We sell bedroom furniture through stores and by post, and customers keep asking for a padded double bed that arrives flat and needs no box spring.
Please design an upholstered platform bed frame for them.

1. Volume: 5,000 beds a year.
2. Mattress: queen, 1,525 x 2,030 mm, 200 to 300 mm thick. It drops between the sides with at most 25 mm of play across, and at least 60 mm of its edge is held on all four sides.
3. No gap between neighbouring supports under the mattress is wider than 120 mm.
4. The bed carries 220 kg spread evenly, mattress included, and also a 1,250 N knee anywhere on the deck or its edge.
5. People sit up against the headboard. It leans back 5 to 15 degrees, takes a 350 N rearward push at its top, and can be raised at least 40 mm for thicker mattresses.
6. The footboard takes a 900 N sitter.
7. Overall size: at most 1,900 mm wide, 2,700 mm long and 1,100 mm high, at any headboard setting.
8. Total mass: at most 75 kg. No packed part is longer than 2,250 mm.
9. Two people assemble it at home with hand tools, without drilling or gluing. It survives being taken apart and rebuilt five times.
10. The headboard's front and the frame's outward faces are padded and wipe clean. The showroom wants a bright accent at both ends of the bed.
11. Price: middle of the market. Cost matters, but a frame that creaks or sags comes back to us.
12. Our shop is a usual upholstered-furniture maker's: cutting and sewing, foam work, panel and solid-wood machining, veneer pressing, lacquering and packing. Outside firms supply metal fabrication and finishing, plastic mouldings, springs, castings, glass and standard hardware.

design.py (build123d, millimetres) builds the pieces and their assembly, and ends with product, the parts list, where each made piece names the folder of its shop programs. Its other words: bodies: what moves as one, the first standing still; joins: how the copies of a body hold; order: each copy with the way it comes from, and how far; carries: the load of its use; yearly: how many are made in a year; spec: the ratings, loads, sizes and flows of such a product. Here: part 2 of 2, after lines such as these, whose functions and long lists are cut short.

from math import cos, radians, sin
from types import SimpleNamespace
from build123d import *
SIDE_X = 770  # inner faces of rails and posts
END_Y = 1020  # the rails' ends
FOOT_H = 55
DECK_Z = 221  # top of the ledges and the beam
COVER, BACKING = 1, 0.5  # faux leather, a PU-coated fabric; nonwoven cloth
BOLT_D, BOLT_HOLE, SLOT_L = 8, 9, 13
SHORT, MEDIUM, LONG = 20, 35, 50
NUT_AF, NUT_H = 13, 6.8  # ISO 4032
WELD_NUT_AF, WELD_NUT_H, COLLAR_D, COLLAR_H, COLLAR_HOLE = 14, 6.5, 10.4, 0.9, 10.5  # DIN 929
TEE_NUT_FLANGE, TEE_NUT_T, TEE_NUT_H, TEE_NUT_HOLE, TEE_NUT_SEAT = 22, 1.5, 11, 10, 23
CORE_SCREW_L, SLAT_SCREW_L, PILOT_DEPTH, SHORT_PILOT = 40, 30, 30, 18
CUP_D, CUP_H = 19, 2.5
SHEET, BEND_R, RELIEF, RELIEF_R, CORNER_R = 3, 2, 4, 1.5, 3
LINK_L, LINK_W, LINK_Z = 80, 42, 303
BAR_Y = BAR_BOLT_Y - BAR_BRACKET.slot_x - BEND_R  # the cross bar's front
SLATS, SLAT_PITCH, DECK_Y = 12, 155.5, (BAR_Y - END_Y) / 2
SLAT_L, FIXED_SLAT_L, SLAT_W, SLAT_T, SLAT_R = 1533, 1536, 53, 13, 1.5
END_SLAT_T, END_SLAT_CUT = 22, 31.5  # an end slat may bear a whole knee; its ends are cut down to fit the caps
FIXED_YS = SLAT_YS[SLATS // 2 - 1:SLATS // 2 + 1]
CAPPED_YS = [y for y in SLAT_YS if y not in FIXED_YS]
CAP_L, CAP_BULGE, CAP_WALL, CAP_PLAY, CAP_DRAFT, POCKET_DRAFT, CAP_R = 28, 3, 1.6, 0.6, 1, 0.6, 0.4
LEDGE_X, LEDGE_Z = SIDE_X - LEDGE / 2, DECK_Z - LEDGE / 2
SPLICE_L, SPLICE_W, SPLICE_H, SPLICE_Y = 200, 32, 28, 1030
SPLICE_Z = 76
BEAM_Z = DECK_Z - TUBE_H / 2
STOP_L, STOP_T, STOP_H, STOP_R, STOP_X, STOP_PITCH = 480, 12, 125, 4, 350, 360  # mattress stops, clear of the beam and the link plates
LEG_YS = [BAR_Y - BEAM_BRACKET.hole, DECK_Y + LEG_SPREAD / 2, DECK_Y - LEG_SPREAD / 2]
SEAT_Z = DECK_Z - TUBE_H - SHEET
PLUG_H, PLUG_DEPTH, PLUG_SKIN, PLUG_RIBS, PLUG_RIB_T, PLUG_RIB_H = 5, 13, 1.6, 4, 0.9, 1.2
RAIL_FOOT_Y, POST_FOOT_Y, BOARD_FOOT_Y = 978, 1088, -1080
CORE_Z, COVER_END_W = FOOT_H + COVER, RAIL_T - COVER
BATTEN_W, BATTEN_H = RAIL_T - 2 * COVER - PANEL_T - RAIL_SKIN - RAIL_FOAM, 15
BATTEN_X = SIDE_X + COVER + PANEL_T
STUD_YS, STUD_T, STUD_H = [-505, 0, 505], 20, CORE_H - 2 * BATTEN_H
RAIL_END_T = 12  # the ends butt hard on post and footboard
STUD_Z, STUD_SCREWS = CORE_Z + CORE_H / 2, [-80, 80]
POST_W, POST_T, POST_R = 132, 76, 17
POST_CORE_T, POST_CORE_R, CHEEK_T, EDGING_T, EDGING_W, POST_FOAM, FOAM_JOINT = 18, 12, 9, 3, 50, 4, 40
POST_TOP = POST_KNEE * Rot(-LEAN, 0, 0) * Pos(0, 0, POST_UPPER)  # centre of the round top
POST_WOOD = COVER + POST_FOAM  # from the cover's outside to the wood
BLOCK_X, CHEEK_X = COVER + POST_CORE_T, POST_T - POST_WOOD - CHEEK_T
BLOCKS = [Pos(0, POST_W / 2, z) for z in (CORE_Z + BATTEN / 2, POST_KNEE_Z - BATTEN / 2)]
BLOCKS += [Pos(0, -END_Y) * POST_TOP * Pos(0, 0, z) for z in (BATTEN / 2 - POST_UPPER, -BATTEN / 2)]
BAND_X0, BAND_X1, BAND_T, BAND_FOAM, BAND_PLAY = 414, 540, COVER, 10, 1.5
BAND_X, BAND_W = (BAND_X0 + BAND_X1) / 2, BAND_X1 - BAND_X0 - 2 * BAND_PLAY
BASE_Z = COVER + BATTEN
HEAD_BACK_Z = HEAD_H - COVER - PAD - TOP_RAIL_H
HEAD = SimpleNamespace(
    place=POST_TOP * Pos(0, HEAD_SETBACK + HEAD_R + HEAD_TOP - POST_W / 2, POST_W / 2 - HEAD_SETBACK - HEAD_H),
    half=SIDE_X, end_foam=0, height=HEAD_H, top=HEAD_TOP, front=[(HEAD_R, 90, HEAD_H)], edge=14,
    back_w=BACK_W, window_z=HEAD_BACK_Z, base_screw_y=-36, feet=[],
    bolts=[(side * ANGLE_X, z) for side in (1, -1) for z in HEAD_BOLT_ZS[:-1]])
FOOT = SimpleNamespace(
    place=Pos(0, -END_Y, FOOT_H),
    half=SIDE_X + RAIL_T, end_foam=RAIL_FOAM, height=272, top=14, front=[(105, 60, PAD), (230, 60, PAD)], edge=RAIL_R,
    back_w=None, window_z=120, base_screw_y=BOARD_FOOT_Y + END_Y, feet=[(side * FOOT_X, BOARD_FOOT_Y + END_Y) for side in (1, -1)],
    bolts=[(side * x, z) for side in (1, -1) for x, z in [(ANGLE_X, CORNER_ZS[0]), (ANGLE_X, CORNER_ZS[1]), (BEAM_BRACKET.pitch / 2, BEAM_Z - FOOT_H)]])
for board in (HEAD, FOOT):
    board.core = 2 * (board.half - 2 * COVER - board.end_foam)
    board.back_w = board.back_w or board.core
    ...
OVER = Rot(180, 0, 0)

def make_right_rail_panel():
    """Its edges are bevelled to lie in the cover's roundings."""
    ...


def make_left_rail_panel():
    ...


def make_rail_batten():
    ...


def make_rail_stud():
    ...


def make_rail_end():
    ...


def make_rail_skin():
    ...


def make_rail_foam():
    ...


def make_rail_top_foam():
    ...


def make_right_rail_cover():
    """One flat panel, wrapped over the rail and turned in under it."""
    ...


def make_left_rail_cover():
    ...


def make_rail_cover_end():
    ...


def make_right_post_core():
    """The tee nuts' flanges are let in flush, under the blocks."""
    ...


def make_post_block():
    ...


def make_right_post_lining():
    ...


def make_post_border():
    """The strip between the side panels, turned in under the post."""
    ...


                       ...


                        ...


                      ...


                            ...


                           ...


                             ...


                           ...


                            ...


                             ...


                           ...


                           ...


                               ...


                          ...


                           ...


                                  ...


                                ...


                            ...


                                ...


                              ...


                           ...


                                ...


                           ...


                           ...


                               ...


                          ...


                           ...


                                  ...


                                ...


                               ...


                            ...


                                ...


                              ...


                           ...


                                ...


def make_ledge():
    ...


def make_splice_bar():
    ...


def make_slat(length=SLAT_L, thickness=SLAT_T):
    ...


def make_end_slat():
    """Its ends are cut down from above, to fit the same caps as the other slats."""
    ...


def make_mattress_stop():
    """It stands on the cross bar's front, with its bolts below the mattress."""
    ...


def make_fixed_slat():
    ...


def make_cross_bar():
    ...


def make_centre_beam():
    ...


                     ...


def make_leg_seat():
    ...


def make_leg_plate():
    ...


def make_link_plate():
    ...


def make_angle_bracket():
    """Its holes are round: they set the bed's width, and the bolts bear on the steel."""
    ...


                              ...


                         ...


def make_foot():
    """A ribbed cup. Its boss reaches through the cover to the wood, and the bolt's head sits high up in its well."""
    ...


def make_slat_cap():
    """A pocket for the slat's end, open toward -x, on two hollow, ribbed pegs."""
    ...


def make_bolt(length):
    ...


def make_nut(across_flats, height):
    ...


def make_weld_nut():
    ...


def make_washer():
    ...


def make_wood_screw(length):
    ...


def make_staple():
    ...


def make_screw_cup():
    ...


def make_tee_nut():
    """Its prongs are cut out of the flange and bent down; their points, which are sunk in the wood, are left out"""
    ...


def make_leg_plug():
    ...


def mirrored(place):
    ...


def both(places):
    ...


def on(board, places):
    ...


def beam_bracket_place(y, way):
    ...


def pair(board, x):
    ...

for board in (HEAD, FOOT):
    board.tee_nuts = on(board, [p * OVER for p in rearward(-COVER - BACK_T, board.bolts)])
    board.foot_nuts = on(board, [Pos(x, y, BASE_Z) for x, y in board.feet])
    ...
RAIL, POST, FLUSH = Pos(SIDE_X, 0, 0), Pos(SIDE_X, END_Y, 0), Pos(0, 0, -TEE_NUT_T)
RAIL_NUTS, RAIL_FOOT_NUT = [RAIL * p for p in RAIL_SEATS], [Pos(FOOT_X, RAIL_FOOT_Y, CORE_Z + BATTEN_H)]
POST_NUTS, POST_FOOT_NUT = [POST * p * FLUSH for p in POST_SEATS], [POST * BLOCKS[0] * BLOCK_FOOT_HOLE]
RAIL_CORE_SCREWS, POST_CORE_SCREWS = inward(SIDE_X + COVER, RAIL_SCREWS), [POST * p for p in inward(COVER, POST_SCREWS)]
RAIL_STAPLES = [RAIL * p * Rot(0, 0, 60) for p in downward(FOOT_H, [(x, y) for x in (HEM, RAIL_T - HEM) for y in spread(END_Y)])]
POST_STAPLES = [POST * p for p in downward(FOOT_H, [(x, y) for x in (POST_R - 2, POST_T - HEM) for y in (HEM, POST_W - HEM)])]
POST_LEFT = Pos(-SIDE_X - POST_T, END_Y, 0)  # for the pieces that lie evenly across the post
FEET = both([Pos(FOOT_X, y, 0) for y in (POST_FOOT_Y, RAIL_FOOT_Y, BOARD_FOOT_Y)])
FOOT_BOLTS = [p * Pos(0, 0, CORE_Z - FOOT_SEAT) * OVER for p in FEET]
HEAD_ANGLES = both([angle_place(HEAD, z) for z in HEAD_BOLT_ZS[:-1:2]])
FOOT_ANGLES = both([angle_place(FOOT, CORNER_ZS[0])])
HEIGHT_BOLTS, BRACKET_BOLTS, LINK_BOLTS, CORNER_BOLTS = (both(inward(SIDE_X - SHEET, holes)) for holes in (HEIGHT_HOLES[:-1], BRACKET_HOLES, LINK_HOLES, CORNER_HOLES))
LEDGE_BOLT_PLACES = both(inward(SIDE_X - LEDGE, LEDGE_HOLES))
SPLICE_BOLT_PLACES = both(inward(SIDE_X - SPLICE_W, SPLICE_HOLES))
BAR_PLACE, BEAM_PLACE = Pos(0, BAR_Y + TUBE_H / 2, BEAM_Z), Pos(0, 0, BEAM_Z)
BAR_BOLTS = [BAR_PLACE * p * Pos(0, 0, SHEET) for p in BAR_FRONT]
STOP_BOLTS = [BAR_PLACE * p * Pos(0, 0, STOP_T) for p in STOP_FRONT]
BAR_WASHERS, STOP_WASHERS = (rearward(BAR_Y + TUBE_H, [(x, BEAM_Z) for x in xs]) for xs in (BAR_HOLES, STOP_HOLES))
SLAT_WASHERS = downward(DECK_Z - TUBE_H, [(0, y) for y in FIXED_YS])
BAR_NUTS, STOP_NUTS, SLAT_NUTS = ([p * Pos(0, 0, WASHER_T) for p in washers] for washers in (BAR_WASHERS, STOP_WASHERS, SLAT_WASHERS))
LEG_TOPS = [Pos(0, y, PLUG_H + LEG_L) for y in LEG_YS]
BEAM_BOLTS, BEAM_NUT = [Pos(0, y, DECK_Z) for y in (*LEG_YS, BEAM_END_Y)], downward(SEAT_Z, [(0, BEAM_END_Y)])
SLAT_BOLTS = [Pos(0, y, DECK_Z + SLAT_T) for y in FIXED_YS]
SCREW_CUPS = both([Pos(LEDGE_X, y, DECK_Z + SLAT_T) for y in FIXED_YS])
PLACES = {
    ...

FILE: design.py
    "Rail stud": both([Pos(BATTEN_X, y, STUD_Z) for y in STUD_YS]),

    "Rail end": both([Pos(BATTEN_X, side * (END_Y - COVER - RAIL_END_T / 2), STUD_Z) for side in (1, -1)]),
    "Rail skin": both([Pos(BATTEN_X + BATTEN_W, 0, CORE_Z)]),
    "Rail foam": both([RAIL]),
    "Rail top foam": both([RAIL]),
    "Rail cover end": [Pos(side * (SIDE_X + COVER_END_W / 2), 0, 0) * Rot(0, 0, turn) * Pos(-COVER_END_W / 2, 0, 0) for side in (1, -1) for turn in (0, 180)],
    "Post block": [Pos(x, END_Y, 0) * block * turn for x, turn in ((SIDE_X, Pos()), (-SIDE_X, Rot(0, 180, 0))) for block in BLOCKS],
    "Post cheek": [POST, Pos(-SIDE_X - 2 * CHEEK_X - CHEEK_T, END_Y, 0)],
    "Post edging": [POST, Pos(-SIDE_X - 2 * BLOCK_X - EDGING_W, END_Y, 0)],
    "Post foam": [POST, Pos(-SIDE_X - 2 * (POST_T - POST_WOOD) - POST_FOAM, END_Y, 0)],
    "Post front foam": [POST, POST_LEFT],
    "Post rear foam": [POST, POST_LEFT],
    "Post border": [POST, POST_LEFT],
    "Headboard back": on(HEAD, [Pos(), Pos(0, 0, BASE_Z + HEAD_BACK_Z) * Rot(0, 180, 0)]),
    "Headboard rib": on(HEAD, [Pos(x, 0, 0) for x in HEAD.ribs]),
    "Footboard rib": on(FOOT, [Pos(x, 0, 0) for x in FOOT.ribs]),
    "Headboard side foam": pair(HEAD, (BAND_X1 + HEAD.half) / 2),
    "Footboard side foam": pair(FOOT, (BAND_X1 + FOOT.half) / 2),
    "Footboard end foam": pair(FOOT, (FOOT.core + FOOT.end_foam) / 2),
    "Headboard cover end": pair(HEAD, HEAD.half - 1.5 * COVER),
    "Footboard cover end": pair(FOOT, FOOT.half - 1.5 * COVER),
    "Headboard band": pair(HEAD, BAND_X),
    "Headboard band foam": pair(HEAD, BAND_X),
    "Footboard band": pair(FOOT, BAND_X),
    "Footboard band foam": pair(FOOT, BAND_X),
    "Ledge": both([Pos(LEDGE_X, DECK_Y, LEDGE_Z)]),
    "Mattress stop": [Pos(side * STOP_X, BAR_Y, BEAM_Z) for side in (1, -1)],
    "Splice bar": both([Pos(SIDE_X - SPLICE_W / 2, SPLICE_Y, SPLICE_Z)]),
    "Link plate": both([Plane((SIDE_X, END_Y, LINK_Z), (0, 0, 1), (-1, 0, 0)).location]),
    "Angle bracket": HEAD_ANGLES + FOOT_ANGLES,
    "Cross bar bracket": both([Plane((SIDE_X, BAR_Y + BEND_R, BEAM_Z), (0, 1, 0), (-1, 0, 0)).location]),
    "Beam bracket": [beam_bracket_place(BAR_Y, -1), beam_bracket_place(-END_Y, 1)],
    "Leg seat": [Pos(0, y, SEAT_Z) for y in LEG_YS[1:]],
    "Leg tube": [Pos(0, y, PLUG_H) for y in LEG_YS],
    "Leg plate": LEG_TOPS,
    "Weld nut": [p * OVER for p in LEG_TOPS],
    "Leg plug": [Pos(0, y, 0) for y in LEG_YS],
    "Foot": FEET,
    "Slat": [Pos(0, y, DECK_Z + CAP_WALL) for y in CAPPED_YS[1:-1]],  # drawn straight: their own weight lays them on the beam
    "End slat": [Pos(0, y, DECK_Z + CAP_WALL) for y in (CAPPED_YS[0], CAPPED_YS[-1])],  # the mattress lays these on the beam
    "Fixed slat": [Pos(0, y, DECK_Z) for y in FIXED_YS],
    "Slat cap": both([Pos(LEDGE_X, y, DECK_Z) for y in CAPPED_YS]),
    "Tee nut": HEAD.tee_nuts + FOOT.tee_nuts + FOOT.foot_nuts + both(RAIL_NUTS + RAIL_FOOT_NUT + POST_NUTS + POST_FOOT_NUT),
    "Core screw": HEAD.core_screws + FOOT.core_screws + both(RAIL_CORE_SCREWS + POST_CORE_SCREWS),
    "Staple": HEAD.staples + FOOT.staples + both(RAIL_STAPLES + POST_STAPLES) + HEAD.band_staples + FOOT.band_staples,
    "Short bolt": HEAD.short_bolts + FOOT.short_bolts + HEIGHT_BOLTS + BRACKET_BOLTS + LINK_BOLTS + CORNER_BOLTS,
    "Medium bolt": FOOT_BOLTS + BEAM_BOLTS + BAR_BOLTS,
    "Long bolt": LEDGE_BOLT_PLACES + SPLICE_BOLT_PLACES + SLAT_BOLTS + STOP_BOLTS,
    "Nut": BAR_NUTS + BEAM_NUT + SLAT_NUTS + STOP_NUTS,
    "Washer": BAR_WASHERS + SLAT_WASHERS + STOP_WASHERS,
    "Screw cup": SCREW_CUPS,
    "Slat screw": [p * Pos(0, 0, CUP_H) for p in SCREW_CUPS],
}


def placed(name, part):
    return [place * part for place in PLACES[name]]


if __name__ == "__main__":
    assembly = Compound(children=[
        RAIL * make_right_rail_panel(),  # Right rail panel-1
        Pos(-SIDE_X, 0, 0) * make_left_rail_panel(),  # Left rail panel-1
        *placed("Rail batten", make_rail_batten()),  # Rail batten
        *placed("Rail stud", make_rail_stud()),  # Rail stud
        *placed("Rail end", make_rail_end()),  # Rail end
        *placed("Rail skin", make_rail_skin()),  # Rail skin
        *placed("Rail foam", make_rail_foam()),  # Rail foam
        *placed("Rail top foam", make_rail_top_foam()),  # Rail top foam
        RAIL * make_right_rail_cover(),  # Right rail cover-1
        Pos(-SIDE_X, 0, 0) * make_left_rail_cover(),  # Left rail cover-1
        *placed("Rail cover end", make_rail_cover_end()),  # Rail cover end
        POST * make_right_post_core(),  # Right post core-1
        POST * make_right_post_cover(),  # Right post cover-1
        POST * make_right_post_lining(),  # Right post lining-1
        Pos(-SIDE_X, END_Y, 0) * make_left_post_core(),  # Left post core-1
        Pos(-SIDE_X, END_Y, 0) * make_left_post_cover(),  # Left post cover-1
        Pos(-SIDE_X, END_Y, 0) * make_left_post_lining(),  # Left post lining-1

        *placed("Post block", make_post_block()),  # Post block
        *placed("Post cheek", make_post_cheek()),  # Post cheek
        *placed("Post edging", make_post_edging()),  # Post edging
        *placed("Post foam", make_post_foam()),  # Post foam
        *placed("Post front foam", make_post_front_foam()),  # Post front foam
        *placed("Post rear foam", make_post_rear_foam()),  # Post rear foam
        *placed("Post border", make_post_border()),  # Post border
        *placed("Headboard back", make_headboard_back()),  # Headboard back
        HEAD.place * make_headboard_base(),  # Headboard base-1
        HEAD.place * make_headboard_top_rail(),  # Headboard top rail-1
        *placed("Headboard rib", make_headboard_rib()),  # Headboard rib
        HEAD.place * make_headboard_skin(),  # Headboard skin-1
        HEAD.place * make_headboard_centre_foam(),  # Headboard centre foam-1
        *placed("Headboard side foam", make_headboard_side_foam()),  # Headboard side foam
        HEAD.place * make_headboard_cover(),  # Headboard cover-1
        *placed("Headboard cover end", make_headboard_cover_end()),  # Headboard cover end
        HEAD.place * make_headboard_backing(),  # Headboard backing-1
        *placed("Headboard band", make_headboard_band()),  # Headboard band
        *placed("Headboard band foam", make_headboard_band_foam()),  # Headboard band foam
        FOOT.place * make_footboard_back(),  # Footboard back-1
        FOOT.place * make_footboard_base(),  # Footboard base-1
        FOOT.place * make_footboard_top_rail(),  # Footboard top rail-1
        *placed("Footboard rib", make_footboard_rib()),  # Footboard rib
        FOOT.place * make_footboard_skin(),  # Footboard skin-1
        FOOT.place * make_footboard_centre_foam(),  # Footboard centre foam-1
        *placed("Footboard side foam", make_footboard_side_foam()),  # Footboard side foam
        *placed("Footboard end foam", make_footboard_end_foam()),  # Footboard end foam
        FOOT.place * make_footboard_cover(),  # Footboard cover-1
        *placed("Footboard cover end", make_footboard_cover_end()),  # Footboard cover end
        FOOT.place * make_footboard_backing(),  # Footboard backing-1
        *placed("Footboard band", make_footboard_band()),  # Footboard band
        *placed("Footboard band foam", make_footboard_band_foam()),  # Footboard band foam
        *placed("Ledge", make_ledge()),  # Ledge
        *placed("Mattress stop", make_mattress_stop()),  # Mattress stop
        *placed("Splice bar", make_splice_bar()),  # Splice bar
        *placed("Link plate", make_link_plate()),  # Link plate

        *placed("Angle bracket", make_angle_bracket()),  # Angle bracket
        BAR_PLACE * make_cross_bar(),  # Cross bar-1
        *placed("Cross bar bracket", make_cross_bar_bracket()),  # Cross bar bracket
        BEAM_PLACE * make_centre_beam(),  # Centre beam-1
        *placed("Leg seat", make_leg_seat()),  # Leg seat
        *placed("Beam bracket", make_beam_bracket()),  # Beam bracket
        *placed("Leg tube", make_leg_tube()),  # Leg tube
        *placed("Leg plate", make_leg_plate()),  # Leg plate
        *placed("Weld nut", make_weld_nut()),  # Weld nut
        *placed("Leg plug", make_leg_plug()),  # Leg plug
        *placed("Foot", make_foot()),  # Foot
        *placed("Slat", make_slat()),  # Slat
        *placed("End slat", make_end_slat()),  # End slat
        *placed("Fixed slat", make_fixed_slat()),  # Fixed slat
        *placed("Slat cap", make_slat_cap()),  # Slat cap
        *placed("Tee nut", make_tee_nut()),  # Tee nut
        *placed("Core screw", make_wood_screw(CORE_SCREW_L)),  # Core screw
        *placed("Staple", make_staple()),  # Staple
        *placed("Short bolt", make_bolt(SHORT)),  # Short bolt
        *placed("Medium bolt", make_bolt(MEDIUM)),  # Medium bolt
        *placed("Long bolt", make_bolt(LONG)),  # Long bolt
        *placed("Nut", make_nut(NUT_AF, NUT_H)),  # Nut
        *placed("Washer", make_washer()),  # Washer
        *placed("Screw cup", make_screw_cup()),  # Screw cup
        *placed("Slat screw", make_wood_screw(SLAT_SCREW_L)),  # Slat screw
    ])


def copies(name, places=None):
    """The names of a piece's copies: all, or those at these places."""
    every = PLACES.get(name, [None])
    return [f"{name}-{k}" for k, place in enumerate(every, 1) if places is None or place in places]


def side_of(name, side):
    return copies(name, [p for p in PLACES[name] if p.position.X * side > 0])


def put(names, way, travel=150):
    return {"put": names, "from": list(way), "travel": travel}


def drive(name, places=None, travel=60):
    """Fasteners go in along their own axes."""
    ways = {}
    for place in places or PLACES[name]:
        ways.setdefault(tuple(round(v, 6) + 0 for v in Plane(place).z_dir), []).append(place)
    return [put(copies(name, group), way, travel) for way, group in ways.items()]


def handed(places, side):
    return places if side > 0 else [mirrored(p) for p in places]


def screw_feet_on(y, *sides):
    feet = [k for k, p in enumerate(FEET) if p.position.Y == y and any(p.position.X * side > 0 for side in sides)]
    return [put(copies("Foot", [FEET[k] for k in feet]), -Z), *drive("Medium bolt", [FOOT_BOLTS[k] for k in feet], 100)]


def sewn(name, panel, ends, way):
    """A cover is sewn on the bench, before it is drawn over its pad and turned in."""
    return {"group": name, "steps": [{"put": [panel]}, *[put([end], side * way, 40) for end, side in zip(ends, (1, -1))]]}


def post_sides(hand):
    return [f"{hand} post cover-1", f"{hand} post lining-1"]


def rail_group(hand, side):
    out = side * X
    lower, upper = side_of("Rail batten", side)
    return {"group": f"{hand} rail", "steps": [
        {"put": [f"{hand} rail panel-1"]}, *drive("Tee nut", handed(RAIL_NUTS, side)), put([lower], out), *drive("Tee nut", handed(RAIL_FOOT_NUT, side), 300),
        put(side_of("Rail stud", side) + side_of("Rail end", side), out), *drive("Core screw", handed(RAIL_CORE_SCREWS, side)), put([upper], out),
        *[put(side_of(name, side), out) for name in ("Rail skin", "Rail foam", "Rail top foam")],
        put([f"@{hand} rail cover"], Z, 300), *drive("Staple", handed(RAIL_STAPLES, side)), *screw_feet_on(RAIL_FOOT_Y, side)]}


def post_group(hand, side):
    out = side * X
    return {"group": f"{hand} post", "steps": [
        {"put": [f"{hand} post core-1"]}, *drive("Tee nut", handed(POST_NUTS, side)), put(side_of("Post block", side), out),
        *drive("Tee nut", handed(POST_FOOT_NUT, side)), *drive("Core screw", handed(POST_CORE_SCREWS, side)),
        *[put(side_of(name, side), out) for name in ("Post cheek", "Post edging", *POST_FOAMS)],
        put([f"@{hand} post cover"], Plane(POST_TOP).z_dir, 950), *drive("Staple", handed(POST_STAPLES, side)), *screw_feet_on(POST_FOOT_Y, side)]}


def board_group(name, board, *last):
    rear = Plane(board.place).y_dir
    return {"group": name, "steps": [
        {"put": [f"{name} base-1"]}, put(copies(f"{name} back"), rear), *drive("Tee nut", board.tee_nuts + board.foot_nuts, 300),
        put(copies(f"{name} rib"), -rear), put([f"{name} top rail-1"], rear), *drive("Core screw", board.core_screws), put([f"{name} skin-1"], -rear, 200),
        put(board.foams, -rear, 200), *[put([foam], -rear, 200) for foam in board.end_foams], put([f"@{name} cover"], -rear, 200),
        put(copies(f"{name} band foam"), -rear, 200), put(copies(f"{name} band"), -rear, 200), *drive("Staple", board.band_staples),
        put([f"{name} backing-1"], rear), *drive("Staple", board.staples), *last]}


def leg_group(k):
    return {"group": f"leg {k}", "steps": [{"put": [f"Leg plate-{k}"]}, *[put([f"{name}-{k}"], -Z, 60) for name in ("Weld nut", "Leg tube", "Leg plug")]]}


def slat_group(k):
    slats = ["End slat-1", *copies("Slat"), "End slat-2"]
    return {"group": f"slat {k}", "steps": [{"put": [slats[k - 1]]}, put([f"Slat cap-{k}"], X, 40), put([f"Slat cap-{k + len(CAPPED_YS)}"], -X, 40)]}


def joined(how, these, those):
    return [[a, b, how] for a in these for b in those]


def board_joins(name, board):
    backs, base, top, ribs, skin, cover, ends, backing = (copies(f"{name} {piece}") for piece in ("back", "base", "top rail", "rib", "skin", "cover", "cover end", "backing"))
    nuts = [[nut, backs[-1 if place.position.X < 0 else 0], "press"] for nut, place in zip(copies("Tee nut", board.tee_nuts), board.tee_nuts)]
    return [*joined("glue", base + top, backs + ribs + skin + cover), *joined("glue", skin, ribs + board.foams + board.end_foams + cover),
            *[[rib, backs[-1 if x < 0 else 0], "glue"] for rib, x in zip(ribs, board.ribs) if abs(x) > board.core / 2 - board.back_w],
            *joined("sew", cover, ends), *joined("glue", cover, backing + copies(f"{name} band foam") + copies(f"{name} band")), *nuts, *joined("press", copies("Tee nut", board.foot_nuts), base)]


def side_joins(hand, side):
    mine = lambda *names: [copy for name in names for copy in side_of(name, side)]
    nuts = lambda places: copies("Tee nut", handed(places, side))
    panel, cover, core = ([f"{hand} {name}-1"] for name in ("rail panel", "rail cover", "post core"))
    (lower, upper), blocks = mine("Rail batten"), mine("Post block")
    return [*joined("glue", mine("Rail batten", "Rail stud", "Rail end"), panel + mine("Rail skin")), *joined("glue", mine("Rail skin"), mine("Rail foam")),
            *joined("glue", [upper], mine("Rail top foam")), *joined("glue", panel, cover), *joined("sew", cover, mine("Rail cover end")),
            *joined("glue", blocks + mine("Post edging"), core + mine("Post cheek")), *joined("glue", mine("Post cheek"), mine("Post foam")),
            *joined("glue", mine("Post edging"), mine(*POST_FOAMS[1:])), *joined("glue", core, post_sides(hand)[1:]), *joined("sew", mine("Post border"), post_sides(hand)),
            *joined("press", nuts(RAIL_NUTS), panel), *joined("press", nuts(RAIL_FOOT_NUT), [lower]),
            *joined("press", nuts(POST_NUTS), core), *joined("press", nuts(POST_FOOT_NUT), blocks[:1]), *joined("press", mine("Slat cap"), mine("Ledge"))]


def made(material, finish, *names, **more):
    return {name: {"folder": name.lower().replace(" ", "_"), "material": material, "finish": finish, **more} for name in names}


def thread(male, start, end, d=BOLT_D, pitch=1.25):
    return {"male": male, "d": d, "pitch": pitch, "from": [0, 0, start], "to": [0, 0, end]}


def steel(name, grams, *threads):
    return {"bought": name, "material": "mild steel", "finish": "zinc steel", "grams": grams, "threads": list(threads)}


X, Y, Z = Vector(1, 0, 0), Vector(0, 1, 0), Vector(0, 0, 1)
HANDS = [("Right", 1), ("Left", -1)]
BOARDS = [("Headboard", HEAD), ("Footboard", FOOT)]
for name, board in BOARDS:
    board.foams = copies(f"{name} centre foam") + copies(f"{name} side foam")
HEAD.end_foams, FOOT.end_foams = [], copies("Footboard end foam")
POST_FOAMS = ["Post foam", "Post front foam", "Post rear foam"]
LEGS = range(1, len(LEG_YS) + 1)
CAPPED = range(1, len(CAPPED_YS) + 1)
product = {
    "name": "Upholstered platform bed frame",
    "yearly": 5000,
    "pieces": {
        **made("plywood", "maple", "Right rail panel", "Left rail panel", "Rail skin", "Right post core", "Left post core", "Post cheek", "Post edging",
               "Headboard back", "Headboard rib", "Headboard skin", "Footboard back", "Footboard rib", "Footboard skin", "Mattress stop"),
        **made("pine", "pine", "Rail batten", "Rail stud", "Rail end", "Post block", "Headboard base", "Headboard top rail", "Footboard base", "Footboard top rail"),
        **made("beech", "beech", "Splice bar", "Ledge", "Slat", "End slat", "Fixed slat"),
        **made("foam", "#efe6c0 plastic", "Rail foam", "Rail top foam", *POST_FOAMS, "Headboard centre foam", "Headboard side foam",
               "Footboard centre foam", "Footboard side foam", "Footboard end foam", "Headboard band foam", "Footboard band foam"),
        **made("fabric", "white plastic", "Right rail cover", "Left rail cover", "Rail cover end", "Right post cover", "Left post cover", "Right post lining",
               "Left post lining", "Post border", "Headboard cover", "Headboard cover end", "Footboard cover", "Footboard cover end", "Headboard backing", "Footboard backing"),
        **made("fabric", "#f2b200 plastic", "Headboard band", "Footboard band"),
        **made("mild steel S235", "light grey paint", "Cross bar", "Centre beam", "Leg tube", "Leg plate"),
        **made("steel DC01", "light grey paint", "Leg seat"),
        **made("steel DC01", "zinc steel", "Link plate", "Angle bracket", "Cross bar bracket", "Beam bracket"),
        **made("PP", "light grey plastic", "Foot", "Slat cap"),
        **{name: steel(f"furniture connector bolt M8 x {length}, 5 mm hex socket, zinc steel, locking patch", 5 + 0.36 * length, thread(True, -length, -2))
           for name, length in (("Short bolt", SHORT), ("Medium bolt", MEDIUM), ("Long bolt", LONG))},
        "Tee nut": steel("tee nut M8 x 11, four prongs, steel", 6, thread(False, TEE_NUT_T - TEE_NUT_H, TEE_NUT_T)),
        "Staple": steel("staple 80/10, crown 12.8 x leg 10, upholstery", 0.15),
        "Weld nut": {**steel("hexagon weld nut DIN 929 M8, plain steel", 5, thread(False, -COLLAR_H, WELD_NUT_H)), "finish": "light grey paint"},
        "Nut": {"bought": "ISO4032 M8"},
        "Washer": {"bought": "ISO7089 M8"},
        "Core screw": {"bought": "WOOD 3.5x40"},
        "Slat screw": {"bought": "WOOD 3.5x30"},
        "Screw cup": steel("countersunk cup washer 19 for a 3.5 screw", 3),
        "Leg plug": {"bought": "ribbed plug for square tube 40 x 40 x 1.5, head 5 high", "material": "polyethylene", "finish": "light grey plastic", "grams": 9},
    },
    "bodies": {"frame": []},  # nothing moves: for its second height, the headboard's eight post bolts go in one hole higher
    "joins": [
        *[join for board in BOARDS for join in board_joins(*board)], *[join for hand in HANDS for join in side_joins(*hand)],
        # The nut is projection-welded to the leg's plate, and the tube is MIG-welded round it; the seats are MIG-tacked to the beam at their ends
        *[[f"{a}-{k}", f"{b}-{k}", how] for k in LEGS for a, b, how in (("Leg plate", "Weld nut", "weld"), ("Leg plate", "Leg tube", "weld"), ("Leg plug", "Leg tube", "press"))],
        *joined("weld", copies("Leg seat"), ["Centre beam-1"]),
    ],
    "order": [
        *[sewn(f"{name} cover", f"{name} cover-1", copies(f"{name} cover end"), X) for name, _ in BOARDS],
        *[sewn(f"{hand} rail cover", f"{hand} rail cover-1", side_of("Rail cover end", side), Y) for hand, side in HANDS],
        *[sewn(f"{hand} post cover", *side_of("Post border", side), post_sides(hand), side * X) for hand, side in HANDS],
        board_group("Headboard", HEAD), board_group("Footboard", FOOT, *screw_feet_on(BOARD_FOOT_Y, 1, -1)),
        *[group(*hand) for hand in HANDS for group in (post_group, rail_group)], *map(leg_group, LEGS), *map(slat_group, CAPPED),
        {"group": "cross bar", "steps": [{"put": ["Cross bar-1"]}, put(copies("Cross bar bracket"), -Y), put(copies("Mattress stop"), -Y),
                                         *drive("Medium bolt", BAR_BOLTS[:2]), *drive("Long bolt", STOP_BOLTS),
                                         *drive("Washer", BAR_WASHERS[:2] + STOP_WASHERS), *drive("Nut", BAR_NUTS[:2] + STOP_NUTS)]},
        {"group": "beam", "steps": [{"put": ["Centre beam-1"]}, put(copies("Leg seat"), -Z), put(copies("Beam bracket"), -Z),
                                    *[put([f"@leg {k}"], -Z) for k in LEGS], *drive("Medium bolt", BEAM_BOLTS), *drive("Nut", BEAM_NUT)]},
        {"put": ["@Headboard"]}, put(copies("Angle bracket", HEAD_ANGLES), Plane(HEAD.place).y_dir), *drive("Short bolt", HEAD.short_bolts),
        *[put([f"@{hand} post"], side * X) for hand, side in HANDS], *drive("Short bolt", HEIGHT_BOLTS),
        put(["@cross bar"], -Y), *drive("Short bolt", BRACKET_BOLTS),
        *[step for hand, side in HANDS for step in (put([f"@{hand} rail"], side * X), *[put(side_of(name, side), -side * X) for name in ("Ledge", "Splice bar", "Link plate")])],
        *drive("Long bolt", LEDGE_BOLT_PLACES + SPLICE_BOLT_PLACES), *drive("Short bolt", LINK_BOLTS),
        put(["@Footboard"], -Y), put(copies("Angle bracket", FOOT_ANGLES), Z, 240), *drive("Short bolt", CORNER_BOLTS),
        put(["@beam"], Z, 340), *drive("Short bolt", FOOT.short_bolts), *drive("Medium bolt", BAR_BOLTS[2:]), *drive("Washer", BAR_WASHERS[2:]), *drive("Nut", BAR_NUTS[2:]),
        put(copies("Fixed slat"), Z), *drive("Long bolt", SLAT_BOLTS), *drive("Washer", SLAT_WASHERS), *drive("Nut", SLAT_NUTS), *drive("Screw cup"), *drive("Slat screw"),
        *[put([f"@slat {k}"], Z) for k in CAPPED],
    ],
    "carries": [{"on": copies("Slat") + copies("End slat") + copies("Fixed slat"), "newtons": 2500}],
    "spec": {"size": [2400, 1692, 952], "grams": 65900, "loads": [
        {"on": "Headboard cover-1", "newtons": 400, "way": [0, 1, 0]},
        {"on": "Slat-2", "newtons": 470, "way": [0, 0, -1], "at": [LEDGE_X / 2, CAPPED_YS[2], DECK_Z + CAP_WALL + SLAT_T]},
        {"on": "End slat-1", "newtons": 1250, "way": [0, 0, -1], "at": [LEDGE_X / 2, CAPPED_YS[0], DECK_Z + CAP_WALL + END_SLAT_T]},
        {"on": "Footboard cover-1", "newtons": 1000, "way": [0, 0, -1], "at": [0, -END_Y - FOOT.top, FOOT_H + FOOT.height]}]},
}
